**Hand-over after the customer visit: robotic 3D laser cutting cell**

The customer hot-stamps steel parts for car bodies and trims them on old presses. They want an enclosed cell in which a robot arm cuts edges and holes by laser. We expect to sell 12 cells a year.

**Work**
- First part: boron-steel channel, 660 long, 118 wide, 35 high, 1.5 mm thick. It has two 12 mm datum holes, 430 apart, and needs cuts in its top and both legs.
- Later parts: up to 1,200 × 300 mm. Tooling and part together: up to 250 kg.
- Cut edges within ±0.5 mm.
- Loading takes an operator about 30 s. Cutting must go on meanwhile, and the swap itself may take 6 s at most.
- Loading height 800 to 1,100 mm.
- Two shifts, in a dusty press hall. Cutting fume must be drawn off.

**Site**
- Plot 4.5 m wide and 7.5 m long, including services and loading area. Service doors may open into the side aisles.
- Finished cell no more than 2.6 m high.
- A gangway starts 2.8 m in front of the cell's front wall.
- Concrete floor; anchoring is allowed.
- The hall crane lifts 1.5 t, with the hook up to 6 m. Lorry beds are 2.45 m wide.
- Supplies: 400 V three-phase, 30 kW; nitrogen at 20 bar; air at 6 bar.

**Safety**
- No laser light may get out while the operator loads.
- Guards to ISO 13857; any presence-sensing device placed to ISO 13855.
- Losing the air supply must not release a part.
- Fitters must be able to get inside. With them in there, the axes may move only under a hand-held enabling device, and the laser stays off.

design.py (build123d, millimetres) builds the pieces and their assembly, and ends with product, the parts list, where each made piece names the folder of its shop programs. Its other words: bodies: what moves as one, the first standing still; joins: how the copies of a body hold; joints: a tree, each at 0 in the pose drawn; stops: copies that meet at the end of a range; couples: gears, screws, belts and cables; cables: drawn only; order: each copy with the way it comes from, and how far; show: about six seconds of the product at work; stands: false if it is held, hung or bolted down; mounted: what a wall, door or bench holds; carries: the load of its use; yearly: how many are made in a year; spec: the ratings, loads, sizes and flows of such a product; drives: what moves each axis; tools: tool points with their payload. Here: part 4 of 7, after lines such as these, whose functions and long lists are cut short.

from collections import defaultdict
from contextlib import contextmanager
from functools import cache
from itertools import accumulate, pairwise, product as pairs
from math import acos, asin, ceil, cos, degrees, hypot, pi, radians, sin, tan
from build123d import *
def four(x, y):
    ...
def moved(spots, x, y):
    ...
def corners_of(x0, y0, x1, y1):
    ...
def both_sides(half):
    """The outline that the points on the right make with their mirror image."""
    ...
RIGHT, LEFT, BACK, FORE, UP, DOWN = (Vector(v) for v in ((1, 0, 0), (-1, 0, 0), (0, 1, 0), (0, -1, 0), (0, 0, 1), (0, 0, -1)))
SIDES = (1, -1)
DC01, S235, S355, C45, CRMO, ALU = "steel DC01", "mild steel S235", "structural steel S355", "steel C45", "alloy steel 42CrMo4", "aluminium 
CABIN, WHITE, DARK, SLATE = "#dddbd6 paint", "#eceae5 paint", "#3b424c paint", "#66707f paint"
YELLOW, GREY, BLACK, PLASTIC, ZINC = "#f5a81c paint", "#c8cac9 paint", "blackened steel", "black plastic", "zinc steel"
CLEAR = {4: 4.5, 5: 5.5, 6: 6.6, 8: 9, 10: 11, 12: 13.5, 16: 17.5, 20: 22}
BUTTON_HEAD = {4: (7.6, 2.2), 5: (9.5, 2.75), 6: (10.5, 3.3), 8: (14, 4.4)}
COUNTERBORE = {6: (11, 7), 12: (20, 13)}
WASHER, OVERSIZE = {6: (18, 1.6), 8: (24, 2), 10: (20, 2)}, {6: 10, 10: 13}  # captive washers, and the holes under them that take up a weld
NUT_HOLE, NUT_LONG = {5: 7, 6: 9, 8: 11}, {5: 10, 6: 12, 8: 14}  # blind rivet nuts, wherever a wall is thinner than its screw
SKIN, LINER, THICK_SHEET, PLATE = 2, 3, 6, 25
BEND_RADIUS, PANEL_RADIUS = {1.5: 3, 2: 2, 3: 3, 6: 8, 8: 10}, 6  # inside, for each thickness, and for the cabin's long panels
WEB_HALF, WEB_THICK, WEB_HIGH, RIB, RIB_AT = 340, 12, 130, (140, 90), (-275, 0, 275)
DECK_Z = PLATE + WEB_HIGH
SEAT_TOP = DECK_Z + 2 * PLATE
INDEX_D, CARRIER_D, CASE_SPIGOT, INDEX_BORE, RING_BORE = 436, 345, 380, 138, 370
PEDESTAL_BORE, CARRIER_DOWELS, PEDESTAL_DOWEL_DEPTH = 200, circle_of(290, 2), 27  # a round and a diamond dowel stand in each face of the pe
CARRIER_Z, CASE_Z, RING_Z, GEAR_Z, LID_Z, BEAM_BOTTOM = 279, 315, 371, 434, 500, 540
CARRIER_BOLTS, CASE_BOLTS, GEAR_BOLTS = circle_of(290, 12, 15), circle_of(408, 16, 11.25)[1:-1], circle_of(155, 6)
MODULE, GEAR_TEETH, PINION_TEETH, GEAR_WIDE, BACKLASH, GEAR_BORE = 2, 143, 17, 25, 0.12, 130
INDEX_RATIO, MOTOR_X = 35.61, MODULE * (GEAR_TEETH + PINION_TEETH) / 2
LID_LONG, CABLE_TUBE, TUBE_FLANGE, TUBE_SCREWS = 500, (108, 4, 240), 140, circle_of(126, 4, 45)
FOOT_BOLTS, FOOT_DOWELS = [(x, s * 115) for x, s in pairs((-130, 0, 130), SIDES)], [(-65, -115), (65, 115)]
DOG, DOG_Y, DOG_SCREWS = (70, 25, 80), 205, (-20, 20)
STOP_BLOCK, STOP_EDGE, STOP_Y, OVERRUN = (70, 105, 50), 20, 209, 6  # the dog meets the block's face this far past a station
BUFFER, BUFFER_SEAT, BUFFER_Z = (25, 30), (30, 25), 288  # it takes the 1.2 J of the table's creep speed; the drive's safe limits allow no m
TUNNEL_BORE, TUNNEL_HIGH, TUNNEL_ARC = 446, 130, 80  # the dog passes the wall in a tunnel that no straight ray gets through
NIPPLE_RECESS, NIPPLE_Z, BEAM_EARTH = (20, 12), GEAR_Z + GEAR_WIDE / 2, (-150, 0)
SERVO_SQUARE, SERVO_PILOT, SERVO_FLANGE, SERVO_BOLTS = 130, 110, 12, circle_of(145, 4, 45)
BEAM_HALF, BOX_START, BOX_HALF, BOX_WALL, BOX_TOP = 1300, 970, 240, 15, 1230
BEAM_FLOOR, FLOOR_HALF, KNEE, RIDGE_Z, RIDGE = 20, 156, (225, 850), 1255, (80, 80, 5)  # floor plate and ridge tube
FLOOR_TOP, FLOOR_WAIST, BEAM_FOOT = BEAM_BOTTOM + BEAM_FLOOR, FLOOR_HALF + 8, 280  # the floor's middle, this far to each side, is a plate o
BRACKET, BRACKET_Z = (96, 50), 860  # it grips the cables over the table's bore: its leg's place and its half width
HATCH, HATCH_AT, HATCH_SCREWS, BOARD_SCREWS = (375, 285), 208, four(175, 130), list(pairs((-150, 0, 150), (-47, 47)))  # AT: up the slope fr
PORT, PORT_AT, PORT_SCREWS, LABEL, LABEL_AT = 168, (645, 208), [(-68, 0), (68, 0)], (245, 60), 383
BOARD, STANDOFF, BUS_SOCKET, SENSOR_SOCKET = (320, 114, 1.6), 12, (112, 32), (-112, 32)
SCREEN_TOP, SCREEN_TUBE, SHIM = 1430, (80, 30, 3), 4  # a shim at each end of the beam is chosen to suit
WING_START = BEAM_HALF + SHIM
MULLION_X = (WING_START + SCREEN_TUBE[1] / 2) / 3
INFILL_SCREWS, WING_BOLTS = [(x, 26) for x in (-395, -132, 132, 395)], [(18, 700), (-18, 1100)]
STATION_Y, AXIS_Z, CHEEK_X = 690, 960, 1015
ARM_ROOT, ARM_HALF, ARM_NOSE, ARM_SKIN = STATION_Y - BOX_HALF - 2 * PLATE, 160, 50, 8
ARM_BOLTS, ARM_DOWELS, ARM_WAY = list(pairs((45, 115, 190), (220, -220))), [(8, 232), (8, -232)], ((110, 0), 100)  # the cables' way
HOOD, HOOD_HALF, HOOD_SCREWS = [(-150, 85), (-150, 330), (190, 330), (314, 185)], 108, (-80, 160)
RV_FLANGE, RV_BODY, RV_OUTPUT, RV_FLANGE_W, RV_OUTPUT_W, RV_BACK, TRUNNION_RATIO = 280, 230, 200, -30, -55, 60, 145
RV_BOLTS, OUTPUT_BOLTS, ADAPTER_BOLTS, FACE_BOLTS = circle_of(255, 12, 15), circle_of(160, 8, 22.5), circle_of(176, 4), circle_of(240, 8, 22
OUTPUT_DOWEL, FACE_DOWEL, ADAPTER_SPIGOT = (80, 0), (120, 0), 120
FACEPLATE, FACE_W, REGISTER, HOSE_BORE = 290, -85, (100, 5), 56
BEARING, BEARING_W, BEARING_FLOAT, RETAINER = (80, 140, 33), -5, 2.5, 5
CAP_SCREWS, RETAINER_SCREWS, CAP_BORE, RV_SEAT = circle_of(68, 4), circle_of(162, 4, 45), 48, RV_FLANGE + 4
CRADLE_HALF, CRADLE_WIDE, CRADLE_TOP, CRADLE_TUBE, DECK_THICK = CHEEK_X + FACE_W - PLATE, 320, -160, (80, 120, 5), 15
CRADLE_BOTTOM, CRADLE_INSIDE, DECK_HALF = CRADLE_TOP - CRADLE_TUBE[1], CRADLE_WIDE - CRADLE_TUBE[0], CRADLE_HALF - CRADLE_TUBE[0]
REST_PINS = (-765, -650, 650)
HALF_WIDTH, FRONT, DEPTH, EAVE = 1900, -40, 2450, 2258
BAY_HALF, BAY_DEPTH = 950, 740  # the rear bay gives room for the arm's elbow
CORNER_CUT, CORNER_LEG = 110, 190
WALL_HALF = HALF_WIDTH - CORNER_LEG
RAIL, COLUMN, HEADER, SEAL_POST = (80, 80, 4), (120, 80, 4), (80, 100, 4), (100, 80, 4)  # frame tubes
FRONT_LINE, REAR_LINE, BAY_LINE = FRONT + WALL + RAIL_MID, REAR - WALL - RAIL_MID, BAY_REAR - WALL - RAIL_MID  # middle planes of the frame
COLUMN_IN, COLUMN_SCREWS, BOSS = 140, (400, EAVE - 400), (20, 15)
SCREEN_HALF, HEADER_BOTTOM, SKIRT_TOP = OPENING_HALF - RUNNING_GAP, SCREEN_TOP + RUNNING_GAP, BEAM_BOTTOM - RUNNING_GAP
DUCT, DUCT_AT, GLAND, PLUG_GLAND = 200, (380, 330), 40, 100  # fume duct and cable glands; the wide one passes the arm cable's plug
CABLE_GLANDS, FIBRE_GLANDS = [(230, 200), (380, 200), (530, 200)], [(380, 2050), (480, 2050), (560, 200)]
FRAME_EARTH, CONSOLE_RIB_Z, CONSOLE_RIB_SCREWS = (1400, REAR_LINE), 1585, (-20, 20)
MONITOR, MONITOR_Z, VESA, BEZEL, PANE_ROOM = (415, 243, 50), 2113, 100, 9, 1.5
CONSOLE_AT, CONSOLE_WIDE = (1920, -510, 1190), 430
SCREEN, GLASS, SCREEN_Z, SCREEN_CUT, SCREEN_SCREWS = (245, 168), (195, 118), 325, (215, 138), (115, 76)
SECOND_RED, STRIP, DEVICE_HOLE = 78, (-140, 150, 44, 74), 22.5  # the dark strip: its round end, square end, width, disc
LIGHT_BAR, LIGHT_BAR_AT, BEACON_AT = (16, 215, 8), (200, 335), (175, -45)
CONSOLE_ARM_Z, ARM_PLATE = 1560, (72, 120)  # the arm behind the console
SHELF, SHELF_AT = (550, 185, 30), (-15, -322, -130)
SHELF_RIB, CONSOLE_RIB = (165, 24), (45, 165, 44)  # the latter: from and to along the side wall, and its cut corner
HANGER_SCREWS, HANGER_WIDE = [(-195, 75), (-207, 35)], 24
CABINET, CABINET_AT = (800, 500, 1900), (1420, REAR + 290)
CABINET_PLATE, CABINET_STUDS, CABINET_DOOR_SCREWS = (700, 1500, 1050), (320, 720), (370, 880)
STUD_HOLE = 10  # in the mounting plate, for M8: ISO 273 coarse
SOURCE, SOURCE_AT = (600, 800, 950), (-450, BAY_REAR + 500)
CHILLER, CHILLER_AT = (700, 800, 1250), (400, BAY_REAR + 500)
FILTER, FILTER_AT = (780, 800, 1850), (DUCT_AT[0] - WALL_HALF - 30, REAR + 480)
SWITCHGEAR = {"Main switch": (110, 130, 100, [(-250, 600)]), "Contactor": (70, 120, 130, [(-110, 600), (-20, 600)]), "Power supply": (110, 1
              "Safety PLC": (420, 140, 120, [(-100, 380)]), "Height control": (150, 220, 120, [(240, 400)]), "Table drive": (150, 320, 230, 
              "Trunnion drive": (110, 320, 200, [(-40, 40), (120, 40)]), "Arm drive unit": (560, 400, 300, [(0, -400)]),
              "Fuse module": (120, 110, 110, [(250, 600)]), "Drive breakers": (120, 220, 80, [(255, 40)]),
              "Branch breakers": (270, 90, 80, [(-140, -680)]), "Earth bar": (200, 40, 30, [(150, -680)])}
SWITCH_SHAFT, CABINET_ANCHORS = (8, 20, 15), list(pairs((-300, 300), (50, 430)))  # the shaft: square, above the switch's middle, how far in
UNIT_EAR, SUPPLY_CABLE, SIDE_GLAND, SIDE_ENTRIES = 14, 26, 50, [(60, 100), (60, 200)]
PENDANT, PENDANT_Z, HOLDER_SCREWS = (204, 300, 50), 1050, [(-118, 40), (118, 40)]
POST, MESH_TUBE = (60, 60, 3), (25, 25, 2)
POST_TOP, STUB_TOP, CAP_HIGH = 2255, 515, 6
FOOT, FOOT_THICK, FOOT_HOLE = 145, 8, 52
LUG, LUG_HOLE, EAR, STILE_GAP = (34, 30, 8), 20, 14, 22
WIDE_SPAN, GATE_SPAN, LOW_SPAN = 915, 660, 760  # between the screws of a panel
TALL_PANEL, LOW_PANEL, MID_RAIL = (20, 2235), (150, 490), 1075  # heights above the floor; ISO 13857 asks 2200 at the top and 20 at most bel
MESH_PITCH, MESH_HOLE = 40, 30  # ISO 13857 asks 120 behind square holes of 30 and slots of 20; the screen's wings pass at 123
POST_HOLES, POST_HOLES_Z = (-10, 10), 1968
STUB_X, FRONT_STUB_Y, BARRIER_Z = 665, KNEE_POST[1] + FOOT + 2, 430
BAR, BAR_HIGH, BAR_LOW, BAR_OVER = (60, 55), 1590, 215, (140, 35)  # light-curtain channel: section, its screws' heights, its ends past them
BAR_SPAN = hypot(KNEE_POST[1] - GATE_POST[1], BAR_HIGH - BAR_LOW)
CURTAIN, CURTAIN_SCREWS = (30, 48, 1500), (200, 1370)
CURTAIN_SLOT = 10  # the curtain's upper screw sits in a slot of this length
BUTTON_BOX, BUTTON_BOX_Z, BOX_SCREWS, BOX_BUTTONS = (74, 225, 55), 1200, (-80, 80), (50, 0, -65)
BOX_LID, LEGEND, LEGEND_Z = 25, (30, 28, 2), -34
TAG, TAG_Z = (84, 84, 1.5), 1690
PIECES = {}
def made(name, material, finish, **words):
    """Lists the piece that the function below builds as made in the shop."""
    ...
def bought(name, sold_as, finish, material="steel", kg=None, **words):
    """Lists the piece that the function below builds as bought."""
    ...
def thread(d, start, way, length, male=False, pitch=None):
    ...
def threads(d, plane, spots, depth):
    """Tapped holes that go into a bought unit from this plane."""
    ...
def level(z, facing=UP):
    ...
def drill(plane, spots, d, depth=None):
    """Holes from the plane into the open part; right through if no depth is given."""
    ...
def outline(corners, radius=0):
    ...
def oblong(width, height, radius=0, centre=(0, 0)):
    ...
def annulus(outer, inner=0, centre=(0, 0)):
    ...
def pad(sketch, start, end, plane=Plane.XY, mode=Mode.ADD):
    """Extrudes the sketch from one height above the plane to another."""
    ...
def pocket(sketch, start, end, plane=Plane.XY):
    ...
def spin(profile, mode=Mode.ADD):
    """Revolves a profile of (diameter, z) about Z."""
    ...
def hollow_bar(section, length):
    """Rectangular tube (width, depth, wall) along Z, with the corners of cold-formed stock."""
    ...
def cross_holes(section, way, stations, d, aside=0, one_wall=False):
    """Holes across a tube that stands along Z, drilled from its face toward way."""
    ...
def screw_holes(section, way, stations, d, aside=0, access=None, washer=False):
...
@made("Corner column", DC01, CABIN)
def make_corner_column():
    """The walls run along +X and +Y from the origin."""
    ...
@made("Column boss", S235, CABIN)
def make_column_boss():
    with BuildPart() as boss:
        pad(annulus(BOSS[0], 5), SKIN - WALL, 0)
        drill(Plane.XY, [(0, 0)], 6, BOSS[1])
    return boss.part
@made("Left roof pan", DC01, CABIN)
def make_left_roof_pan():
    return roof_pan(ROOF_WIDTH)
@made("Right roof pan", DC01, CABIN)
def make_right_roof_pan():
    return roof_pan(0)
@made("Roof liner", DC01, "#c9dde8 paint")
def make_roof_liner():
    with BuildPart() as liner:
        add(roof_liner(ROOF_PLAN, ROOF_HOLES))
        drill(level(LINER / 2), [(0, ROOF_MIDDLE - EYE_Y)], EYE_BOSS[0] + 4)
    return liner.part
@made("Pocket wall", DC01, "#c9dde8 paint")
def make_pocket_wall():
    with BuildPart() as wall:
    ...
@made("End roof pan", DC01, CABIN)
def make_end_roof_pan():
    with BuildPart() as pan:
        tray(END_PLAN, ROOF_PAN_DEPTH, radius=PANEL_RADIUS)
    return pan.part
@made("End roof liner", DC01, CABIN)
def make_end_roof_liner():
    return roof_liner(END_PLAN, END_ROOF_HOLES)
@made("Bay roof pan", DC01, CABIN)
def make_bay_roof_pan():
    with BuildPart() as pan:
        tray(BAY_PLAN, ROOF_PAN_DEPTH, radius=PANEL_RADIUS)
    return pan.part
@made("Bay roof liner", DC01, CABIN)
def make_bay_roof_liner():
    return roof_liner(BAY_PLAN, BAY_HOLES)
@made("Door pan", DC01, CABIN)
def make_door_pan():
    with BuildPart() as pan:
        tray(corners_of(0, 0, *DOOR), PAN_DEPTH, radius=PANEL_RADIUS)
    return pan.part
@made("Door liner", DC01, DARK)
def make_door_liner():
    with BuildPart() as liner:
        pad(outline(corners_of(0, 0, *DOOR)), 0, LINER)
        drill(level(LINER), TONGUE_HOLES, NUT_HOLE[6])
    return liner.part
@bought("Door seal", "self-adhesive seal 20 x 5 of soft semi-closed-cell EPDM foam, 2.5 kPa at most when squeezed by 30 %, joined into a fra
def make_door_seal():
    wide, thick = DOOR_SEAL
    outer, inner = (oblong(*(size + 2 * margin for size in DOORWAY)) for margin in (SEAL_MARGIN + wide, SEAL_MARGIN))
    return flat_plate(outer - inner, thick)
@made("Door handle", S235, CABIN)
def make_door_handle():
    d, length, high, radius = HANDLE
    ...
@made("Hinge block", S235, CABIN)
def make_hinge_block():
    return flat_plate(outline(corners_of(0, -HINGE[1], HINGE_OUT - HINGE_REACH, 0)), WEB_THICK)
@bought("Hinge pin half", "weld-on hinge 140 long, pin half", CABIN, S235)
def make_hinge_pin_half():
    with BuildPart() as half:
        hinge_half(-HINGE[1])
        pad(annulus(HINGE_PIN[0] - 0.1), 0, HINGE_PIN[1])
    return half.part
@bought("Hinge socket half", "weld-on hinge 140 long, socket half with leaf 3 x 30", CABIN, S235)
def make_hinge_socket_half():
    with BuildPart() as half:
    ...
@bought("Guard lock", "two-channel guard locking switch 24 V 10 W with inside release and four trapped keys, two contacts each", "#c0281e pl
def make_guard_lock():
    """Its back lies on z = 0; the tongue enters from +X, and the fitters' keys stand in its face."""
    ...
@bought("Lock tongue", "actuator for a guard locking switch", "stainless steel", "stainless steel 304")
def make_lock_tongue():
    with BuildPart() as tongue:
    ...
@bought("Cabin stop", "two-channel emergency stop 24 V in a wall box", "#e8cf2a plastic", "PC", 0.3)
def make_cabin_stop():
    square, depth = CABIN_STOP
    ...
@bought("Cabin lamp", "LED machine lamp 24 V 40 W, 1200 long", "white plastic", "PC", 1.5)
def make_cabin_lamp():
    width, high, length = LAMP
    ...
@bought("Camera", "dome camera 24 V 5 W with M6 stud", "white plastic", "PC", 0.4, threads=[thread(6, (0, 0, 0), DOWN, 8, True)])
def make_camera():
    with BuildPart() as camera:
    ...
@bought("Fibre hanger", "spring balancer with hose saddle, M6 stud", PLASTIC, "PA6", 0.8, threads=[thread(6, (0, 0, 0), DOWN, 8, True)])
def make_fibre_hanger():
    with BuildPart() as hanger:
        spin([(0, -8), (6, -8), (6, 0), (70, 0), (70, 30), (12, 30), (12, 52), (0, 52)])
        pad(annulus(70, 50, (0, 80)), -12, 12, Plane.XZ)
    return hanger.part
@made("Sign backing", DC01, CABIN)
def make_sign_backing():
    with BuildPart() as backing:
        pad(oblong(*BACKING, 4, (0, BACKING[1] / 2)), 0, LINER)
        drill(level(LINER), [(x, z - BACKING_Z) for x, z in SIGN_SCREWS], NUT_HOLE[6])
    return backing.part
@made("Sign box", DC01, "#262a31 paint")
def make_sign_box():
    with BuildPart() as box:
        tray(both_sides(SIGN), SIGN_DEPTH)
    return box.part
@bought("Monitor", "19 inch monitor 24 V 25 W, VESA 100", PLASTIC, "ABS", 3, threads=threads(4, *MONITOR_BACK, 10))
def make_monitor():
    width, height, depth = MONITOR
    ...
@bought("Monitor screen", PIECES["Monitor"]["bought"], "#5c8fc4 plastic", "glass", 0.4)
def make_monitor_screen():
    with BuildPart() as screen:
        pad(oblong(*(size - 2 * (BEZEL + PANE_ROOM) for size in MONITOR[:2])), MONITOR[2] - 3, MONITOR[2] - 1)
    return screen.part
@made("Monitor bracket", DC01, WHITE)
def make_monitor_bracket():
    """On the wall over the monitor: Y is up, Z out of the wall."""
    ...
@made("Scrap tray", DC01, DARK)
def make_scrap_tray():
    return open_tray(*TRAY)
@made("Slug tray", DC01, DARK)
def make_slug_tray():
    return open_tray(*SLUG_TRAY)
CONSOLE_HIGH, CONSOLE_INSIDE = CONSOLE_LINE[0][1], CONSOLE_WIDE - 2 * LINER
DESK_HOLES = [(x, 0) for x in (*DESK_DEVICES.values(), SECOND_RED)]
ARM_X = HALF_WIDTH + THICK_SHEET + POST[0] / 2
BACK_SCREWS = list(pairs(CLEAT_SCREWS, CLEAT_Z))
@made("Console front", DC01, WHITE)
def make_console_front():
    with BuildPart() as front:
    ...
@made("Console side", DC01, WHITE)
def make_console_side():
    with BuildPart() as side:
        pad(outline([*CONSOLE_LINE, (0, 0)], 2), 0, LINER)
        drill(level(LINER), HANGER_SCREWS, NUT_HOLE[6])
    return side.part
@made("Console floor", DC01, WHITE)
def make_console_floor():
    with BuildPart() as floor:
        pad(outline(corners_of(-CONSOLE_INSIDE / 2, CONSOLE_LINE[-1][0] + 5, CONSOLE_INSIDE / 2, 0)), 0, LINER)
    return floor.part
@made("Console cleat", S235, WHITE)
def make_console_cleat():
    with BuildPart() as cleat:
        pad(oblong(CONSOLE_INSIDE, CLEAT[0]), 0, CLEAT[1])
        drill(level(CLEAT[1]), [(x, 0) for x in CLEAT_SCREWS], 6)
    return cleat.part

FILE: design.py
@made("Console back", S235, WHITE)
def make_console_back():
    with BuildPart() as back:
        pad(oblong(CONSOLE_WIDE, CONSOLE_HIGH, 2, (0, CONSOLE_HIGH / 2)), -THICK_SHEET, 0)
        drill(Plane.XY, BACK_SCREWS, CLEAR[6])
        drill(Plane.XY, [(ARM_X - CONSOLE_AT[0], CONSOLE_ARM_Z - CONSOLE_AT[2])], 36)
    return back.part


@made("Console arm", S235, CABIN)
def make_console_arm():
    return plain_tube(POST, FRONT + CORNER_LEG - CONSOLE_AT[1] - THICK_SHEET - 20)


@made("Console arm plate", S235, CABIN)
def make_console_arm_plate():
    with BuildPart() as plate:
        pad(oblong(*ARM_PLATE, 6), 0, THICK_SHEET)
    return plate.part


@made("Console rib", S235, CABIN)
def make_console_rib():
    """Inside the corner column, behind the arm's plate: it leads the console's load into the jamb. The origin is the cabin's corner."""
    (start, end, cut), jamb, slant = CONSOLE_RIB, COLUMN[0] / 2 - COLUMN_IN, CORNER_CUT + hypot(SKIN, SKIN)
    with BuildPart() as rib:
        pad(outline([(jamb, start), (start - slant, start), (-SKIN, slant - SKIN), (-SKIN, end), (jamb + cut, end), (jamb, end - cut)], PANEL_RADIUS + 1), -PLATE / 2, PLATE / 2)
        drill(Plane((jamb, FRONT_LINE - FRONT, 0), BACK, LEFT), [(y, 0) for y in CONSOLE_RIB_SCREWS], 10, 22)
    return rib.part


@made("Button strip", DC01, SLATE)
def make_button_strip():
    start, end, width, disc = STRIP
    with BuildPart() as strip:
        pad(oblong(end - start, width, 6, ((start + end) / 2, 0)) + annulus(disc, centre=(start, 0)), 0, SKIN)
        drill(level(SKIN), DESK_HOLES, DEVICE_HOLE)
    return strip.part


@made("Shelf", DC01, WHITE)
def make_shelf():
    width, depth, high = SHELF
    with BuildPart() as shelf:
        tray(corners_of(-width / 2, -depth / 2, width / 2, depth / 2), high)
    return shelf.part


@made("Shelf rib", S235, WHITE)
def make_shelf_rib():
    return flat_plate(oblong(*SHELF_RIB), THICK_SHEET)


@made("Shelf hanger", S235, GREY)
def make_shelf_hanger():
    (y, z), foot, half = HANGER_SCREWS[0], SHELF_AT[1] + SHELF[1] / 2 - 24, HANGER_WIDE / 2
    with BuildPart() as hanger:
        pad(outline([(foot - half, SHELF_AT[2]), (foot + half, SHELF_AT[2]), (y + half + 4, z + half), (y - half + 4, z + half)], 2), -THICK_SHEET / 2, THICK_SHEET / 2)
        drill(level(THICK_SHEET / 2), HANGER_SCREWS, CLEAR[6])
    return hanger.part


SCREEN_BACK = level(0, DOWN), four(*SCREEN_SCREWS)


@bought("Touch panel", "9 inch touch panel 24 V 12 W", "#6d6f72 plastic", "PC", 1.2, threads=threads(4, *SCREEN_BACK, 9))
def make_touch_panel():
    with BuildPart() as panel:
        pad(oblong(*SCREEN, 4), 0, 11)
        pad(oblong(SCREEN_CUT[0] - 2, SCREEN_CUT[1] - 2, 3), -50, 0)
        pocket(oblong(*GLASS), 8, 11)
        drill(*SCREEN_BACK, 4, 9)
    return panel.part


@bought("Touch screen", PIECES["Touch panel"]["bought"], "#7fa79c plastic", "glass", 0.1)
def make_touch_screen():
    with BuildPart() as screen:
        pad(oblong(*(size - 2 * PANE_ROOM for size in GLASS)), 8, 10)
    return screen.part


BARREL = {"material": "PC", "threads": [thread(22, (0, 0, 0), DOWN, 18, True, 1.5)]}


def panel_device(across, high, grip=None):
    """A head on the M22 barrel of IEC 60947-5-1, with its contact block."""
    with BuildPart() as device:
        add(push_button(across, high))
        spin([(0, -45), (19, -45), (19, -18), (22, -18), (22, 0), (0, 0)])
        if grip:
            pad(oblong(*grip[:2], 1), high, high + grip[2])
    return device.part


@bought("Emergency stop", "two-channel emergency stop 24 V, 22 mm", "#c8202a plastic", **BARREL)
def make_emergency_stop():
    return panel_device(42, 32)


@bought("Black button", "push button 24 V, 22 mm, black", PLASTIC, **BARREL)
def make_black_button():
    return panel_device(24, 13)


@bought("White button", "lit push button 24 V, 22 mm, white", "#d9f2e2 plastic", **BARREL)
def make_white_button():
    return panel_device(24, 13)


@bought("Red button", "lit push button 24 V, 22 mm, red", "#e0504a plastic", **BARREL)
def make_red_button():
    return panel_device(24, 13)


@bought("Key switch", "key switch 24 V, 22 mm, with key", "chrome", **BARREL)
def make_key_switch():
    return panel_device(22, 14, (3, 20, 28))


@bought("Selector", "selector switch 24 V, 22 mm", PLASTIC, **BARREL)
def make_selector():
    return panel_device(28, 14, (8, 24, 14))


@bought("Data socket", "USB and RJ45 service socket with flap, 22 mm", "#9a9c9e plastic", **BARREL)
def make_data_socket():
    with BuildPart() as socket:
        add(panel_device(24, 13))
        pad(oblong(72, 44, 4), 0, 14)
        pocket(oblong(56, 24, 3), 10, 14)
    return socket.part


@bought("Beacon", "three-colour signal lamp 24 V 3 W, 22 mm", "#e6f0ee plastic", **BARREL)
def make_beacon():
    return panel_device(48, 95)


@bought("Lock ring", "lock ring M22 x 1.5", PLASTIC, "PA6", threads=[thread(22, (0, 0, 0), DOWN, 8, pitch=1.5)])
def make_lock_ring():
    with BuildPart() as ring:
        pad(annulus(30, 22), -8, 0)
    return ring.part


@bought("Light bar", "self-adhesive LED bar 24 V 3 W", "#ffe9a8 plastic", "PC")
def make_light_bar():
    width, length, high = LIGHT_BAR
    with BuildPart() as bar:
        pad(oblong(width, length, 5), 0, high)
        fillet(bar.edges().group_by(Axis.Z)[-1], 4)
    return bar.part


# The cabinet's own frame: X across, Y up, Z from its back wall toward its door.
CABINET_MIDDLE = (0, CABINET[2] / 2)
STUD_SEATS = level(20), [(x, CABINET_PLATE[2] + y) for x, y in four(*CABINET_STUDS)]
DOOR_SEATS = level(CABINET[1]), [(x, CABINET_MIDDLE[1] + y) for x, y in four(*CABINET_DOOR_SCREWS)]
HANDLE_AT = moved(SWITCHGEAR["Main switch"][3], 0, CABINET_PLATE[2] + SWITCH_SHAFT[1])[0]
CABINET_ENTRIES = [(CABINET_AT[0] - BAY_HALF - x, z) for x, z in CABLE_GLANDS]


@bought("Cabinet", "steel enclosure 800 x 1900 x 500, IP54", GREY, S235, threads=threads(8, *STUD_SEATS, 16) + threads(6, *DOOR_SEATS, 14))
def make_cabinet():
    width, depth, high = CABINET
    with BuildPart() as cabinet:
        pad(oblong(width, high, centre=CABINET_MIDDLE), 0, depth)
        pocket(oblong(width - 2 * SKIN, high - 2 * SKIN, centre=CABINET_MIDDLE), SKIN, depth - 20)
        pocket(oblong(width - 80, high - 160, centre=CABINET_MIDDLE), depth - 20, depth)
        for spot in STUD_SEATS[1]:
            pad(annulus(24, centre=spot), SKIN, 20)
        drill(*STUD_SEATS, 8, 16)
        drill(*DOOR_SEATS, 6, 14)
        drill(Plane.XY, CABINET_ENTRIES[::2], GLAND, SKIN)
        drill(Plane.XY, CABINET_ENTRIES[1:2], PLUG_GLAND, SKIN)
        drill(Plane.YZ, SIDE_ENTRIES, SIDE_GLAND)
        drill(Plane.XZ, CABINET_ANCHORS, CLEAR[10], SKIN)
    return cabinet.part


@bought("Cable gland", "snap-in cable gland with strain relief for a 50 hole", "black rubber", "rubber EPDM")
def make_cable_gland():
    return bush(SIDE_GLAND, SIDE_GLAND - 10, SKIN)


@bought("Supply gland", "snap-in cable gland with strain relief for a 50 hole and a cable of 26", "black rubber", "rubber EPDM")
def make_supply_gland():
    return bush(SIDE_GLAND, SUPPLY_CABLE, SKIN)


@bought("Entry gland", "split snap-in cable gland IP54 with strain relief for a 40 hole", "black rubber", "rubber EPDM")
def make_entry_gland():
    return bush(GLAND, GLAND - 8, SKIN)


@bought("Plug gland", "split snap-in cable gland IP54 with strain relief for a 100 hole", "black rubber", "rubber EPDM")
def make_plug_gland():
    return bush(PLUG_GLAND, GLAND, SKIN)


@bought("Cabinet door", "enclosure cover 800 x 1900 with filter fan 24 V 20 W and outlet grille", GREY, S235)
def make_cabinet_door():
    with BuildPart() as door:
        pad(oblong(CABINET[0] - 10, CABINET[2] - 10, 4, CABINET_MIDDLE), 0, SKIN)
        for y in (350, 1600):
            pad(oblong(250, 250, 8, (0, y)), SKIN, 12)
            for k in range(-4, 5):
                pocket(oblong(200, 10, centre=(0, y + 22 * k)), 0, 12)
        drill(level(SKIN), DOOR_SEATS[1], CLEAR[6])
        drill(level(SKIN), [HANDLE_AT], DEVICE_HOLE)
        drill(level(SKIN), moved(HOLDER_SCREWS, 0, PENDANT_Z), NUT_HOLE[5])
    return door.part


@bought("Pendant holder", "wall pocket for a teach pendant", DARK, "ABS", 0.3)
def make_pendant_holder():
    """The pocket's floor lies on y = 0."""
    width, _, depth = PENDANT
    with BuildPart() as holder:
        pad(oblong(width + 52, 84, 4, (0, 38)), 0, 3)
        pad(oblong(width + 10, 84, 4, (0, 38)), 3, depth + 8)
        pocket(outline(corners_of(-width / 2 - 1, 0, width / 2 + 1, 80)), 3, depth + 5)
        drill(level(3), HOLDER_SCREWS, CLEAR[5])
    return holder.part


@bought("Teach pendant", "teach pendant 24 V with two-channel emergency stop, three-position enabling switch and 10 m of cable", DARK, "PC", 1.2)
def make_teach_pendant():
    width, high, depth = PENDANT
    with BuildPart() as pendant:
        pad(oblong(width, high, 20, (0, high / 2)), 0, depth)
        pocket(oblong(width - 40, 130, 3, (0, high / 2 + 10)), depth - 2, depth)
        with Locations((width / 2 - 35, high - 35, depth)):
            add(push_button(40, 24))
    return pendant.part


def unit_screws(name, x=0, y=0):
    return [(x, y + s * (SWITCHGEAR[name][1] + UNIT_EAR) / 2) for s in SIDES]


@made("Mounting plate", "galvanised steel DX51D", ZINC)
def make_mounting_plate():
    with BuildPart() as plate:
        pad(oblong(*CABINET_PLATE[:2], 5), 0, LINER)
        drill(level(LINER), four(*CABINET_STUDS), STUD_HOLE)
        drill(level(LINER), [spot for name, unit in SWITCHGEAR.items() for x, y in unit[3] for spot in unit_screws(name, x, y)], NUT_HOLE[5])
    return plate.part


def switchgear(name):
    """A housing on a foot with two ears, with a row of terminals along its lower front edge."""
    width, high, depth, _ = SWITCHGEAR[name]
    with BuildPart() as unit:
        pad(oblong(width, high + 2 * UNIT_EAR, 3), 0, 3)
        pad(oblong(width, high, 3), 3, depth)
        pocket(oblong(width - 16, 22, centre=(0, 20 - high / 2)), depth - 12, depth)
        drill(level(3), unit_screws(name), CLEAR[5])
    return unit.part


@bought("Main switch", "main switch and circuit breaker 400 V 63 A", "#c0281e plastic", "PC", 1.5)
def make_main_switch():
    (square, above, deep), depth = SWITCH_SHAFT, SWITCHGEAR["Main switch"][2]
    with BuildPart() as switch:
        add(switchgear("Main switch"))
        pocket(oblong(square + 0.5, square + 0.5, centre=(0, above)), depth - deep - 3, depth)
    return switch.part


@bought("Switch handle", "lockable rotary door handle with square shaft, 22 mm mounting", "#c0281e plastic", **BARREL)
def make_switch_handle():
    square, _, deep = SWITCH_SHAFT
    with BuildPart() as handle:
        add(panel_device(64, 20, (16, 70, 22)))
        pad(oblong(square, square), STUD_SEATS[0].origin.Z + LINER + SWITCHGEAR["Main switch"][2] - deep - CABINET[1] - SKIN, 0)
    return handle.part


@bought("Branch breakers", "five three-pole circuit breakers 400 V on a rail: 32, 25, 16, 10 and 6 A", "#d8d8d4 plastic", "PC", 1.8)
def make_branch_breakers():
    return switchgear("Branch breakers")


@bought("Drive breakers", "four three-pole circuit breakers 400 V on a rail: 16, 16, 10 and 10 A", "#d8d8d4 plastic", "PC", 1.5)
def make_drive_breakers():
    return switchgear("Drive breakers")


@bought("Fuse module", "electronic fuse module 24 V 40 A, four channels: 10, 10, 10 and 2 A", "#d8d8d4 plastic", "PC", 0.4)
def make_fuse_module():
    return switchgear("Fuse module")


@bought("Earth bar", "protective earth terminal bar, 16 mm2", "brass", "brass", 0.5)
def make_earth_bar():
    return switchgear("Earth bar")


@bought("Contactor", "safety contactor 400 V 65 A with mirror contact, coil 24 V", "#6d6f72 plastic", "PC", 1)
def make_contactor():
    return switchgear("Contactor")


@bought("Power supply", "power supply 400 V to 24 V 40 A", "aluminium", "PC", 2.5)
def make_power_supply():
    return switchgear("Power supply")


@bought("Safety PLC", "fail-safe PLC 24 V with safe inputs, outputs and fieldbus", "#e8cf2a plastic", "PC", 2)
def make_safety_plc():
    return switchgear("Safety PLC")


@bought("Height control", "capacitive height controller 24 V with slide drive 8 A, safe torque off and brake output", PLASTIC, "PC", 2)
def make_height_control():
    return switchgear("Height control")


@bought("Table drive", "servo drive 400 V 5 kW, 42 A peak, with safe torque off, safe speed and position limits, and brake output", PLASTIC, "PC", 7)
def make_table_drive():
    return switchgear("Table drive")


@bought("Trunnion drive", "servo drive 400 V 2 kW, 20 A peak, with safe torque off and brake output", PLASTIC, "PC", 4)
def make_trunnion_drive():
    return switchgear("Trunnion drive")


@bought("Arm drive unit", "six-axis robot control and drive unit 400 V 4.5 kVA with safe torque off, safe zones and speed, and brake outputs", DARK, "PC", 45)
def make_arm_drive_unit():
    return switchgear("Arm drive unit")


def floor_unit(size, louvres):
    """A cased unit on four feet, with louvres in its rear face."""
    width, depth, high = size
    with BuildPart() as unit:
        pad(oblong(width, depth, 20), 80, high)
        chamfer(unit.edges().group_by(Axis.Z)[-1], 8)
        for spot in four(width / 2 - 70, depth / 2 - 70):
            pad(annulus(70, centre=spot), 0, 80)
        for k in range(louvres):
            pocket(oblong(width - 140, 16, centre=(0, 200 + 40 * k)), -depth / 2, 10 - depth / 2, Plane.XZ)
    return unit.part


@bought("Laser source", "fibre laser 3 kW, 1070 nm, 400 V 10 kW, water-cooled, two-channel enable, with 20 m fibre", WHITE, kg=220)
def make_laser_source():
    return floor_unit(SOURCE, 6)


@bought("Chiller", "two-circuit water chiller 400 V 5 kW, 25 l/min, with a flow switch in each circuit, filled", GREY, kg=260)
def make_chiller():
    return floor_unit(CHILLER, 16)


@bought("Dust filter", "cartridge dust filter with fan 400 V 3 kW, 2500 m3/h, inlet 200, with a differential pressure switch", SLATE, kg=380)
def make_dust_filter():
    with BuildPart() as unit:
        add(floor_unit(FILTER, 8))
        drill(Plane((0, -FILTER[1] / 2, 0), RIGHT, FORE), [(DUCT_AT[0] - WALL_HALF - FILTER_AT[0], DUCT_AT[1])], DUCT + 1, 120)
        pad(annulus(320, 280), FILTER[2], FILTER[2] + 40)
    return unit.part


def fence_post(top, bar_at=None, box_at=()):
    with BuildPart() as post:
        hollow_bar(POST, top - FOOT_THICK - CAP_HIGH)
        if bar_at:
            cross_holes(POST, RIGHT, [bar_at - FOOT_THICK], NUT_HOLE[6])
        for x in POST_HOLES if bar_at == BAR_HIGH else ():
            cross_holes(POST, FORE, [POST_HOLES_Z - FOOT_THICK], 5, x, one_wall=True)
        if box_at:
            screw_holes(POST, FORE, [z - FOOT_THICK for z in box_at], 6)
    return post.part


@made("Fence post", S235, YELLOW)
def make_fence_post():
    return fence_post(POST_TOP)


@made("Knee post", S235, YELLOW)
def make_knee_post():
    return fence_post(POST_TOP, BAR_LOW)


@made("Gate post", S235, YELLOW)
def make_gate_post():
    return fence_post(POST_TOP, BAR_HIGH)


@made("Button post", S235, YELLOW)
def make_button_post():
    return fence_post(POST_TOP, BAR_HIGH, [BUTTON_BOX_Z + z for z in BOX_SCREWS])


@made("Short post", S235, YELLOW)
def make_short_post():
    return fence_post(STUB_TOP)


@made("Post foot", S235, YELLOW)
def make_post_foot():
    with BuildPart() as foot:
        pad(oblong(FOOT, FOOT, 25), 0, FOOT_THICK)
        drill(level(FOOT_THICK), four(FOOT_HOLE, FOOT_HOLE), CLEAR[10])
        drill(level(FOOT_THICK), [(0, 0)], 20)  # drain
    return foot.part


@made("Post lug", S235, GREY)
def make_post_lug():
    length, width, thick = LUG
    with BuildPart() as lug:
        pad(oblong(length, width, 2, (length / 2, 0)), -thick, 0)
        drill(Plane.XY, [(LUG_HOLE, 0)], 8)
    return lug.part


@bought("Post cap", "ribbed tube insert 60 x 60", PLASTIC, "HDPE")
def make_post_cap():
    width, _, wall = POST
    with BuildPart() as cap:
        pad(oblong(width, width, 2 * wall), -CAP_HIGH, 0)
        chamfer(cap.edges().group_by(Axis.Z)[-1], 2)
        pad(oblong(width - 2 * wall, width - 2 * wall, wall) - oblong(46, 46, 2), -CAP_HIGH - 18, -CAP_HIGH)
    return cap.part


@made("Barrier rail", S235, YELLOW)
def make_barrier_rail():
    with BuildPart() as rail:
        hollow_bar(POST, 2 * STUB_X - POST[0])
        cross_holes(POST, FORE, [50], 6.6, one_wall=True)  # vent
    return rail.part


def mesh_rail(span):
    """The top or bottom tube of a panel: its ears lie on the posts' lugs."""
    with BuildPart() as rail:
        hollow_bar(MESH_TUBE, span + 2 * EAR)
        screw_holes(MESH_TUBE, LEFT, [EAR, EAR + span], 8, access=BUTTON_HEAD[8][0] + 1)
    return rail.part


def plain_tube(section, length):
    with BuildPart() as tube:
        hollow_bar(section, length)
    return tube.part


def mesh_size(span, heights):
    """Columns and rows of holes, and the sheet's width and height."""
    web = MESH_PITCH - MESH_HOLE
    counts = ceil(span / MESH_PITCH), int((heights[1] - heights[0] - web) / MESH_PITCH)
    return *counts, *(count * MESH_PITCH + web for count in counts)


def mesh_name(span, heights):
    return "perforated steel sheet 2 thick, square holes 30 at 40, cut to {2} x {3}".format(*mesh_size(span, heights))


def mesh(span, heights):
    """It laps the stiles and reaches toward the posts; its two top corner holes are cut open for their lugs."""
    columns, rows, width, high = mesh_size(span, heights)
    x, y, notch = width / 2, high / 2, high / 2 - MESH_PITCH
    rim = Wire.make_polygon(both_sides([(x, -y), (x, notch), (x - MESH_PITCH, notch), (x - MESH_PITCH, notch + MESH_HOLE), (x, notch + MESH_HOLE), (x, y)]))
    places = [place for place in GridLocations(MESH_PITCH, MESH_PITCH, columns, rows) if place.position.Y < notch or abs(place.position.X) < x - MESH_PITCH]
    with BuildPart() as sheet:
        extrude(Face(rim, [place * Wire.make_rect(MESH_HOLE, MESH_HOLE) for place in places]), SKIN, dir=UP, clean=False)
    return sheet.part


@made("Wide rail", S235, GREY)
def make_wide_rail():
    return mesh_rail(WIDE_SPAN)


@made("Gate rail", S235, GREY)
def make_gate_rail():
    return mesh_rail(GATE_SPAN)


@made("Low rail", S235, GREY)
def make_low_rail():
    return mesh_rail(LOW_SPAN)


@made("Wall stile", S235, GREY)
def make_wall_stile():
    """On the first post, toward the cabin's wall."""
    return plain_tube(MESH_TUBE, TALL_PANEL[1] - TALL_PANEL[0])


@made("Tall stile", S235, GREY)
def make_tall_stile():
    return plain_tube(MESH_TUBE, TALL_PANEL[1] - TALL_PANEL[0] - 2 * MESH_TUBE[0])


@made("Low stile", S235, GREY)
def make_low_stile():
    return plain_tube(MESH_TUBE, LOW_PANEL[1] - LOW_PANEL[0] - 2 * MESH_TUBE[0])


@made("Wide mid rail", S235, GREY)
def make_wide_mid_rail():
    return plain_tube(MESH_TUBE, WIDE_SPAN - 2 * (STILE_GAP + MESH_TUBE[0]))


@made("Gate mid rail", S235, GREY)
def make_gate_mid_rail():
    return plain_tube(MESH_TUBE, GATE_SPAN - 2 * (STILE_GAP + MESH_TUBE[0]))


@bought("Wide mesh", mesh_name(WIDE_SPAN, TALL_PANEL), GREY, S235)
def make_wide_mesh():
    return mesh(WIDE_SPAN, TALL_PANEL)


@bought("Gate mesh", mesh_name(GATE_SPAN, TALL_PANEL), GREY, S235)
def make_gate_mesh():
    return mesh(GATE_SPAN, TALL_PANEL)


@bought("Low mesh", mesh_name(LOW_SPAN, LOW_PANEL), GREY, S235)
def make_low_mesh():
    return mesh(LOW_SPAN, LOW_PANEL)


@made("Curtain channel", S235, YELLOW)
def make_curtain_channel():
    """Along Z from its lower screw; the back lies on y = 0 and the legs point to +Y."""
    width, depth = BAR
    with BuildPart() as channel:
        pad(folded([(-width / 2, depth), (-width / 2, 0), (width / 2, 0), (width / 2, depth)], LINER), -BAR_OVER[1], BAR_SPAN + BAR_OVER[0])
        drill(Plane.XZ, [(0, z) for z in (0, CURTAIN_SCREWS[0], BAR_SPAN)], CLEAR[6])
        with BuildSketch(Plane.XZ), Locations((0, CURTAIN_SCREWS[1])):
            SlotOverall(CURTAIN_SLOT, CLEAR[6], rotation=90)
        extrude(amount=LINER, both=True, mode=Mode.SUBTRACT)
    return channel.part


@made("Channel cap", S235, YELLOW)
def make_channel_cap():
    with BuildPart() as cap:
        pad(oblong(*BAR, 5, (0, BAR[1] / 2)), 0, LINER)
    return cap.part


CURTAIN_BACK = Plane.XZ, [(0, z) for z in CURTAIN_SCREWS]


@bought("Light curtain", "type 4 safety light curtain 24 V 5 W, 1500 long (one sender, one receiver)", PLASTIC, "aluminium", 2.4, threads=threads(6, *CURTAIN_BACK, 12))
def make_light_curtain():
    width, depth, length = CURTAIN
    with BuildPart() as curtain:
        pad(oblong(width, depth, 4, (0, depth / 2)), (BAR_SPAN - length) / 2, (BAR_SPAN + length) / 2)
        drill(*CURTAIN_BACK, 6, 12)
    return curtain.part


BOX_UNIT, BOX_BACK = "control station 24 V with two-channel emergency stop, reset and start", (level(0, DOWN), [(0, y) for y in BOX_SCREWS])


@bought("Button box", BOX_UNIT, "#c8cac9 plastic", "PC", 0.3, threads=threads(6, *BOX_BACK, 14))
def make_button_box():
    width, height, depth = BUTTON_BOX
    with BuildPart() as box:
        pad(oblong(width, height, 8), 0, depth - BOX_LID)
        drill(*BOX_BACK, 6, 14)
    return box.part


@bought("Box lid", BOX_UNIT, "#e8cf2a plastic", "PC", 0.2)
def make_box_lid():
    """With the wells of its four screws."""
    width, height, depth = BUTTON_BOX
    with BuildPart() as lid:
        pad(oblong(width, height, 16), depth - BOX_LID, depth)
        fillet(lid.edges().group_by(Axis.Z)[-1], 5)
        drill(level(depth), four(width / 2 - 13, height / 2 - 13), 8, 10)
    return lid.part


@bought("Box legend", BOX_UNIT, PLASTIC, "PC", 0.01)
def make_box_legend():
    return flat_plate(oblong(*LEGEND[:2], 2), LEGEND[2])


def push_button(across, high):
    with BuildPart() as button:
        pad(annulus(30), 0, 8)
        pad(annulus(across), 8, high)
        fillet(button.edges().group_by(Axis.Z)[-1], min(across / 6, high - 9))
    return button.part


@bought("Box stop", BOX_UNIT, "#d8302a plastic", "PC", 0.03)
def make_box_stop():
    return push_button(44, 28)


@bought("Box reset", BOX_UNIT, "#1f64b0 plastic", "PC", 0.02)
def make_box_reset():
    return push_button(24, 14)


@bought("Box start", BOX_UNIT, "white plastic", "PC", 0.02)
def make_box_start():
    return push_button(24, 14)


@made("Warning tag", DC01, "#f0d23c paint")
def make_warning_tag():
    with BuildPart() as tag:
        pad(oblong(*TAG[:2], 6), 0, SKIN)
    return tag.part


# -------------------- Places, joins and order of assembly

AT, BODIES = defaultdict(list), defaultdict(list)
JOINS, ORDER, MOUNTED = [], [], []
JOINTS, COUPLES, DRIVES, STOPS, TOOLS, CABLES, LOADS = [], [], [], [], [], [], []
STAGES = [{"at": Location(), "body": "ground", "steps": ORDER}]


def frame(origin=(0, 0, 0), z=UP, x=None):
    return Plane(origin, x or (BACK if abs(z.X) > 0.9 else RIGHT), z).location


def point(spot):
    """A point of the present stage, in the cell's coordinates."""
    return [round(v, 3) for v in (STAGES[-1]["at"] * Pos(spot)).position]


def heading(way):
    return [round(v, 6) for v in (STAGES[-1]["at"] * Pos(way)).position - STAGES[-1]["at"].position]


def step(names, come, travel, **words):
    """One step of the assembly; come is a direction, or a list of moves from the place outward."""
    way = {"path": [heading(move) for move in come]} if isinstance(come, list) else {"from": heading(come), "travel": travel}
    STAGES[-1]["steps"].append({"put": names, **way, **words})


@contextmanager
def stage(at=Location(), body=None, group=None, come=UP, travel=400, **words):
    """What is put within lies in the frame at and on this body; a group is built aside and comes as one."""
    outer = STAGES[-1]
    STAGES.append({"at": outer["at"] * at, "body": body or outer["body"], "steps": [] if group else outer["steps"]})
    yield
    if group:
        outer["steps"].append({"group": group, "steps": STAGES[-1]["steps"]})
        STAGES[-1]["steps"] = outer["steps"]
        step(["@" + group], come, travel, **words)
    STAGES.pop()


def copy(piece, place=Location(), body=None):
    AT[piece].append(STAGES[-1]["at"] * place)
    name = f"{piece}-{len(AT[piece])}"
    BODIES[body or STAGES[-1]["body"]].append(name)
    return name


def put(piece, place=Location(), come=UP, travel=400, **joined):
    """Adds one copy as a step of its own, with its joins: weld=[copies], press=[copies] and so on."""
    name = copy(piece, place)
    step([name], come, travel)
    JOINS.extend([name, other, how] for how, others in joined.items() for other in others)
    return name


def fasteners(piece, face, spots, travel, then=()):
    names, out = [copy(piece, face * Pos(spot)) for spot in spots], Plane(face).z_dir
    step(names, [out * travel, *then] if then else out, travel)
    return names


def screws(d, length, face, spots=((0, 0),), head="Cap", then=()):
    """Screws whose heads bear on the XY plane of face; then: their further way out, once they are drawn.
    In positioner, arm and head they are of class 12.9 and set with thread-locker, which the joins leave out"""
    piece = f"{head} screw M{d}x{length}"
    if head == "Washer":
        across, thick = WASHER[d]
        PIECES[piece] = {"bought": f"socket cap screw M{d}x{length} with captive washer {across}", "finish": ZINC, "material": "steel", "threads": [thread(d, (0, 0, 0), DOWN, length - thick, True)]}
    else:
        PIECES[piece] = {"bought": f"{'ISO4762' if head == 'Cap' else 'ISO7380'} M{d}x{length}", "finish": BLACK if head == "Cap" else ZINC}
    return fasteners(piece, face, spots, length + 5, then)


def dowels(d, length, face, spots, tight_in):
    piece = f"Dowel {d}x{length}"
    PIECES[piece] = {"bought": f"ISO2338 {d}x{length}"}
    JOINS.extend([name, tight_in, "press"] for name in fasteners(piece, face, spots, length + 40))


def diamond_dowel(d, length, face, spot, free, tight_in):
    """It leaves the mating piece free along this way."""
    piece = f"Diamond dowel {d}x{length}"
    PIECES[piece] = {"bought": f"diamond dowel pin {d} x {length}, ground", "finish": "steel", "material": "steel"}
    JOINS.extend([name, tight_in, "press"] for name in fasteners(piece, face * frame(spot, UP, free), CENTRE, length + 40))


def dowel_pair(d, length, face, spots, tight_in):
    """A round dowel and a diamond one, which takes up the error in their spacing."""
    first, second = (Vector(spot) for spot in spots)
    dowels(d, length, face, [first], tight_in)
    diamond_dowel(d, length, face, second, second - first, tight_in)


def rivet_nuts(d, face, spots, wall):
    piece = f"Rivet nut M{d}"
    PIECES[piece] = {"bought": f"knurled blind rivet nut M{d}, flush head", "finish": ZINC, "material": "steel", "threads": [thread(d, (0, 0, 0), DOWN, NUT_LONG[d])]}
    JOINS.extend([name, wall, "crimp"] for name in fasteners(piece, face, spots, NUT_LONG[d] + 5))


def anchors(d, grip, spots, held, then=()):
    piece = f"Anchor M{d}x{grip}"
    PIECES[piece] = {"bought": f"wedge anchor M{d} for a grip of {grip}, with nut and washer", "finish": ZINC, "material": "steel"}
    MOUNTED.extend([*held, *fasteners(piece, Location(), spots, grip + 5, then)])


def joint(name, on, at=(0, 0, 0), axis=UP, kind="hinge", **words):
    """A joint that moves the body of the same name."""
    JOINTS.append({"name": name, "type": kind, "on": on, "moves": name, "at": point(at), "axis": heading(axis), **words})


def drive(name, by, rated, peak, speed, brake=True):
    DRIVES.append({"joint": name, "by": by, "rated": rated, "peak": peak, "speed": speed, "brake": brake})


def geared(follows, driver, ratio, between, unit=True):
    COUPLES.append({"follows": follows, "drive": driver, "ratio": ratio, "between": between, **({"unit": True} if unit else {})})


def weld_base():
    floor = put("Base floor")
    webs = []
    for k, piece in enumerate(("Base web", "Base side web", "Base rear web", "Base web")):
        with stage(Rot(0, 0, 90 * k)):
            webs.append(put(piece, frame((0, WEB_THICK - WEB_HALF, PLATE), FORE), weld=[floor]))
    deck = put("Base deck", Pos(0, 0, DECK_Z), weld=webs)
    for k, web in enumerate(webs):
        with stage(Rot(0, 0, 90 * k)):
            for x in RIB_AT:
                put("Base rib", frame((x + WEB_THICK / 2, -WEB_HALF, PLATE), LEFT, FORE), FORE, weld=[floor, web, deck])
    return floor, webs[2], deck


def build_index_unit():
    with stage(body="table"):
        case, carrier, sleeve = copy("Index case"), copy("Index carrier", body="ground"), copy("Index input", body="centre gear")
        step([case, carrier, sleeve], UP, 400)
        with stage(group="dog", come=DOWN):
            dog = put("Stop dog", Pos(0, -DOG_Y, CASE_Z - DOG[2]))
            dowels(12, 40, Pos(0, -DOG_Y, CASE_Z - 24), CENTRE, dog)
        screws(12, 100, frame((0, 0, CASE_Z - DOG[2]), DOWN), DOG_HOLES)
    with stage(group="pedestal", come=DOWN):
        pedestal = put("Pedestal", Pos(0, 0, SEAT_TOP))
        for face in (level(CARRIER_Z), level(SEAT_TOP, DOWN)):
            dowel_pair(12, 40, face.offset(-PEDESTAL_DOWEL_DEPTH).location, CARRIER_DOWELS, pedestal)
    with stage(group="seat", come=DOWN):
        seat = put("Seat plate", Pos(0, 0, SEAT_TOP - PLATE))
        put("Dog tunnel", Pos(0, 0, SEAT_TOP) * Rot(0, 0, -TUNNEL_ARC / 2), weld=[seat])
        for s, piece in zip(SIDES, ("Stop block", "Stop block mirrored")):
            with stage(frame((STOP_X, s * STOP_Y, SEAT_TOP), RIGHT)):
                put(piece, come=BACK, weld=[seat])
                put("Buffer", Pos(*BUFFER_AT, -BUFFER_SEAT[1]), UP, 60)
    screws(16, 120, frame((0, 0, SEAT_TOP - PLATE), DOWN), CARRIER_BOLTS)
    with stage(body="centre gear"):
        gear = put("Centre gear", Pos(0, 0, GEAR_Z))
        screws(8, 40, Pos(0, 0, GEAR_Z + GEAR_WIDE), GEAR_BOLTS)
    with stage(body="table"):
        put("Gear ring", Pos(0, 0, RING_Z))
        put("Grease nipple", frame((INDEX_D / 2 - NIPPLE_RECESS[1] - 3, 0, NIPPLE_Z), RIGHT), RIGHT, 40)
        lid = put("Gear lid", Pos(0, 0, LID_Z))
        screws(12, 180, Pos(0, 0, BEAM_BOTTOM - COUNTERBORE[12][1]), CASE_BOLTS)
        dowel_pair(12, 40, Pos(0, 0, BEAM_BOTTOM - LID_DOWEL_DEPTH), FOOT_DOWELS, lid)
        with stage(group="cable tube"):
            tube = put("Cable tube", Pos(0, 0, BEAM_BOTTOM + THICK_SHEET - CABLE_TUBE[2]))
            put("Tube flange", Pos(0, 0, BEAM_BOTTOM), weld=[tube])
        screws(5, 16, Pos(0, 0, BEAM_BOTTOM + THICK_SHEET), TUBE_SCREWS)
        with stage(Pos(MOTOR_X, 0, BEAM_BOTTOM)):
            with stage(group="table motor"):
                motor = [copy("Table servo"), copy("Table rotor", body="table rotor")]
                step(motor, UP, 400)
                with stage(Pos(0, 0, PINION_Z - BEAM_BOTTOM), "table rotor"):
                    pinion = put("Pinion", come=DOWN)
                    screws(8, 65, frame(z=DOWN))
            screws(8, 30, Pos(0, 0, SERVO_FLANGE), SERVO_BOLTS)
    joint("table", "ground", (0, 0, RING_Z), range=[0, 180])
    joint("centre gear", "table", (0, 0, RING_Z))
    joint("table rotor", "table", (MOTOR_X, 0, BEAM_BOTTOM))
    geared("centre gear", "table", -INDEX_RATIO, [sleeve, carrier])
    geared("table rotor", "centre gear", -GEAR_TEETH / PINION_TEETH, [pinion, gear], unit=False)
    drive("table", motor, 3100, 7800, 51.6)

def weld_beam():
    foot = put("Beam foot", Pos(0, 0, BEAM_BOTTOM))
    floors = {s: put("Beam floor", frame((0, 0, BEAM_BOTTOM), UP, RIGHT * s), weld=[foot]) for s in SIDES}
    put("Earth stud", Pos(*BEAM_EARTH, FLOOR_TOP), weld=[foot])
    bracket = put("Cable bracket", weld=[foot])
    walls = {s: [put(piece, frame((s * x, 0, 0), RIGHT * s, BACK * s), weld=[floors[s]]) for piece, x in (("Inner box wall", BOX_START), ("Outer box wall", BEAM_HALF - BOX_WALL))] for s in SIDES}
    ridge = put("Ridge tube", frame((-BEAM_HALF, 0, RIDGE_Z - RIDGE[1] / 2), RIGHT), weld=walls[1] + walls[-1])
    for half in SIDES:
        with stage(Rot(0, 0, 90 - 90 * half)):
            put("Beam flank", come=FORE, weld=[foot, *floors.values(), ridge, walls[1][0], walls[-1][0]])
            for s, piece in zip(SIDES, ("Arm pad", "Arm pad mirrored")):
                ends = walls[s * half]
                put(piece, frame((s * CHEEK_X, -BOX_HALF, AXIS_Z), FORE), FORE, weld=[floors[s * half], *ends])
                down = BOX_ROOF.normalized()
                top = Vector(0, -RIDGE[0] / 2, RIDGE_Z - 9)
                normal = LEFT.cross(down)
                put("Box roof", frame(top - normal * THICK_SHEET * (s < 0) + down * 0.6, -normal * s, RIGHT * s), weld=[ridge, *ends])
    put("Bracket bush", level(BRACKET_Z, DOWN).location, [UP * 120, SLOPE.z_dir * 400], snap=[bracket])


def fit_screen():
    across = lambda start: frame(start, RIGHT)
    upright = lambda x, z, s=1: frame((x, 0, z), UP, BACK * s)
    with stage(group="screen", travel=900):
        foot = put("Screen foot rail", across((-WING_START, 0, RIDGE_Z + SCREEN_BAR / 2)))
        posts = [put("Mullion", upright(s * MULLION_X, RIDGE_Z + SCREEN_BAR), weld=[foot]) for s in SIDES]
        wings = {}
        for s in SIDES:
            inner = put("Wing upright", upright(s * (WING_START + SCREEN_BAR / 2), BEAM_BOTTOM, s), RIGHT * s, weld=[foot])
            rail = put("Wing rail", frame((s * (WING_START + SCREEN_BAR), 0, BEAM_BOTTOM + SCREEN_BAR / 2), RIGHT * s), RIGHT * s, weld=[inner])
            wings[s] = [inner, rail, put("Wing upright", upright(s * (SCREEN_HALF - SCREEN_BAR / 2), BEAM_BOTTOM, s), RIGHT * s, weld=[rail])]
        top = put("Screen top rail", across((-SCREEN_HALF, 0, SCREEN_TOP - SCREEN_BAR / 2)), weld=posts + [wing[k] for wing, k in pairs(wings.values(), (0, 2))])
        for s in SIDES:
            put("Wing sheet", frame((s * (WING_START + SCREEN_HALF) / 2, LINER / 2, BEAM_BOTTOM), FORE), FORE, weld=wings[s])
        for k in (-1, 0, 1):
            with stage(frame((2 * k * MULLION_X, THICK_SHEET, RIDGE_Z + SCREEN_BAR), FORE)):
                put("Infill frame", weld=[foot, top])
        for k in (-1, 0, 1):
            with stage(frame((2 * k * MULLION_X, 0, RIDGE_Z + SCREEN_BAR), FORE)):
                put("Infill")
                screws(6, 10, Pos(0, 0, LINER), INFILL_SCREWS, "Button")
    for s in SIDES:
        with stage(frame((s * BEAM_HALF, 0, 0), RIGHT * s, BACK * s)):
            put("Wing shim", come=RIGHT)
            screws(10, 25, Pos(0, 0, SHIM + SCREEN_TUBE[2]), WING_BOLTS, "Washer", [UP * SCREEN_BAR])


def fit_covers(station):
    with stage(SLOPE.location):
        with stage(Pos(0, HATCH_AT)):
            with stage(group=f"hatch {station}"):
                put("Hatch cover")
                step([copy("Board pillar", Pos(*spot, -STANDOFF)) for spot in BOARD_SCREWS], DOWN, 40)
                screws(4, 8, Pos(0, 0, LINER), BOARD_SCREWS, "Button")
                put("Sensor board", frame((0, 0, -STANDOFF), DOWN), DOWN)
                screws(4, 6, frame((0, 0, -STANDOFF - BOARD[2]), DOWN), BOARD_SCREWS, "Button")
            screws(6, 10, Pos(0, 0, LINER), HATCH_SCREWS, "Button")
        for piece, spot, holes in (("Station label", (0, LABEL_AT), LABEL_SCREWS), *(("Port cover", port, PORT_SCREWS) for port in PORTS)):
            put(piece, Pos(spot))
            screws(6, 10, Pos(*spot, LINER), holes, "Button")


def arm_frame(s):
    return frame((s * CHEEK_X, -STATION_Y, AXIS_Z), RIGHT * s, BACK)


ARM_FOOT = frame((ARM_ROOT, 0, 0), LEFT, UP)  # the flange's front face: X is w, Y is v


def weld_arm():
    cheek = put("Arm cheek")
    flange = put("Arm flange", ARM_FOOT * Pos(0, 0, -PLATE), RIGHT, weld=[cheek])
    decks = [put("Arm deck", frame((0, v, 0), FORE), weld=[cheek, flange]) for v in (ARM_HALF, ARM_SKIN - ARM_HALF)]
    nose = put("Arm nose", weld=[cheek])
    put("Arm web", weld=[flange, nose, *decks])


def fit_faceplate(body, capped):
    """Its registers centre it, and diamond dowels, pressed in on the bench, only clock it"""
    with stage(Pos(0, 0, FACE_W), body):
        with stage(group=f"faceplate {len(AT['Faceplate']) + 1}", come=DOWN):
            plate = put("Faceplate")
            diamond_dowel(12, 40, Pos(0, 0, FACE_THICK - 24), OUTPUT_DOWEL, RIGHT, plate)
            diamond_dowel(12, 40, frame((0, 0, 22), DOWN), FACE_DOWEL, RIGHT, plate)
        screws(12, 35, frame((0, 0, COUNTERBORE[12][1]), DOWN), OUTPUT_BOLTS)
        if capped:
            put("Bore cap", come=DOWN, travel=20, press=[plate])


def fit_hood(name):
    with stage(group=name):
        wrap = put("Hood wrap")
        put("Hood lid mirrored", frame((0, HOOD_HALF, 0), FORE), BACK, weld=[wrap])
        put("Hood lid", frame((0, -HOOD_HALF, 0), FORE), FORE, weld=[wrap])
    screws(6, 8, Pos(0, 0, WEB_W + SKIN), HOOD_HOLES, "Button")


def build_drive(body):
    case, carrier, gear = copy("Trunnion case"), copy("Trunnion carrier", body=body), copy("Trunnion input", body=f"{body} rotor")
    step([case, carrier, gear], DOWN, 300)
    screws(10, 50, frame((0, 0, RV_FLANGE_W), DOWN), RV_BOLTS)
    put("Motor adapter", Pos(0, 0, RV_BACK))
    with stage(Pos(0, 0, RV_BACK + PLATE)):
        screws(8, 40, Location(), ADAPTER_BOLTS)
        motor = [copy("Trunnion servo"), copy("Trunnion rotor", body=f"{body} rotor")]
        step(motor, UP, 400)
        screws(8, 30, Pos(0, 0, SERVO_FLANGE), SERVO_BOLTS)
    with stage(body=f"{body} rotor"):
        screws(8, 40, frame((0, 0, INPUT_END), DOWN))
    joint(body, "table", range=[-180, 180])
    joint(f"{body} rotor", "table")
    geared(f"{body} rotor", body, TRUNNION_RATIO, [gear, carrier])
    drive(body, motor, 1100, 3300, 120)


def build_idler(body):
    put("Idle housing", come=DOWN)
    screws(10, 50, frame((0, 0, RV_FLANGE_W), DOWN), RV_BOLTS)
    with stage(body=body):
        shaft = put("Idle shaft", come=DOWN)
        rings = [copy("Bearing inner", Pos(0, 0, BEARING_W)), copy("Bearing outer", Pos(0, 0, BEARING_W), "table")]
        step(rings, UP, 300)
        JOINS.append([rings[0], shaft, "press"])
        cap = put("Shaft cap", Pos(0, 0, BEARING_END))
        screws(5, 16, Pos(0, 0, BEARING_END + RETAINER), CAP_SCREWS)
        put("Shaft bush", level(BEARING_END + RETAINER, DOWN).location, snap=[cap])
    put("Bearing retainer", Pos(0, 0, BEARING_END + BEARING_FLOAT))
    screws(6, 16, Pos(0, 0, BEARING_END + BEARING_FLOAT + RETAINER), RETAINER_SCREWS)


def mount_arm(s, body):
    with stage(arm_frame(s)):
        with stage(group=f"{body} arm {s}", travel=400):
            weld_arm()
            (build_drive if s > 0 else build_idler)(body)
            fit_faceplate(body, capped=s > 0)
        seat = f"{'Arm pad' if s > 0 else 'Arm pad mirrored'}-{2 if body == 'trunnion A' else 1}"
        diamond_dowel(12, 40, ARM_FOOT * Pos(0, 0, -PLATE - 20), ARM_DOWELS[s < 0], BACK, seat)
        screws(16, 50, ARM_FOOT, ARM_BOLTS)
        fit_hood(f"{body} hood {s}")


IDLE_END = frame((-CRADLE_HALF, 0, 0), RIGHT)  # the idle end plate's inner face: X is y, Y is z


def weld_cradle():
    middle = CRADLE_TOP - CRADLE_TUBE[1] / 2
    rails = [put("Frame rail", lying((-CRADLE_HALF, s * (CRADLE_WIDE - CRADLE_TUBE[0] / 2), middle), RIGHT)) for s in SIDES]
    tubes = [put("Frame cross tube", lying((s * (CRADLE_HALF - CRADLE_TUBE[0] / 2), -CRADLE_INSIDE, middle), BACK), weld=rails) for s in SIDES]
    deck = put("Frame deck", Pos(0, 0, CRADLE_TOP), weld=rails + tubes)
    put("Idle end plate", IDLE_END * Pos(0, 0, -PLATE), LEFT, weld=[*rails, tubes[1]])
    plate = put("Drive end plate", frame((CRADLE_HALF, 0, 0), RIGHT), RIGHT, weld=[*rails, tubes[0]])
    put("Upright band", frame((DECK_HALF, 0, 0), RIGHT), weld=[plate, tubes[0]])
    for s, tube in zip(SIDES, rails):
        rivet_nuts(8, Pos(0, s * (CRADLE_WIDE - CRADLE_TUBE[0] / 2), CRADLE_TOP), [(x, 0) for x in REST_PINS], tube)
    return deck
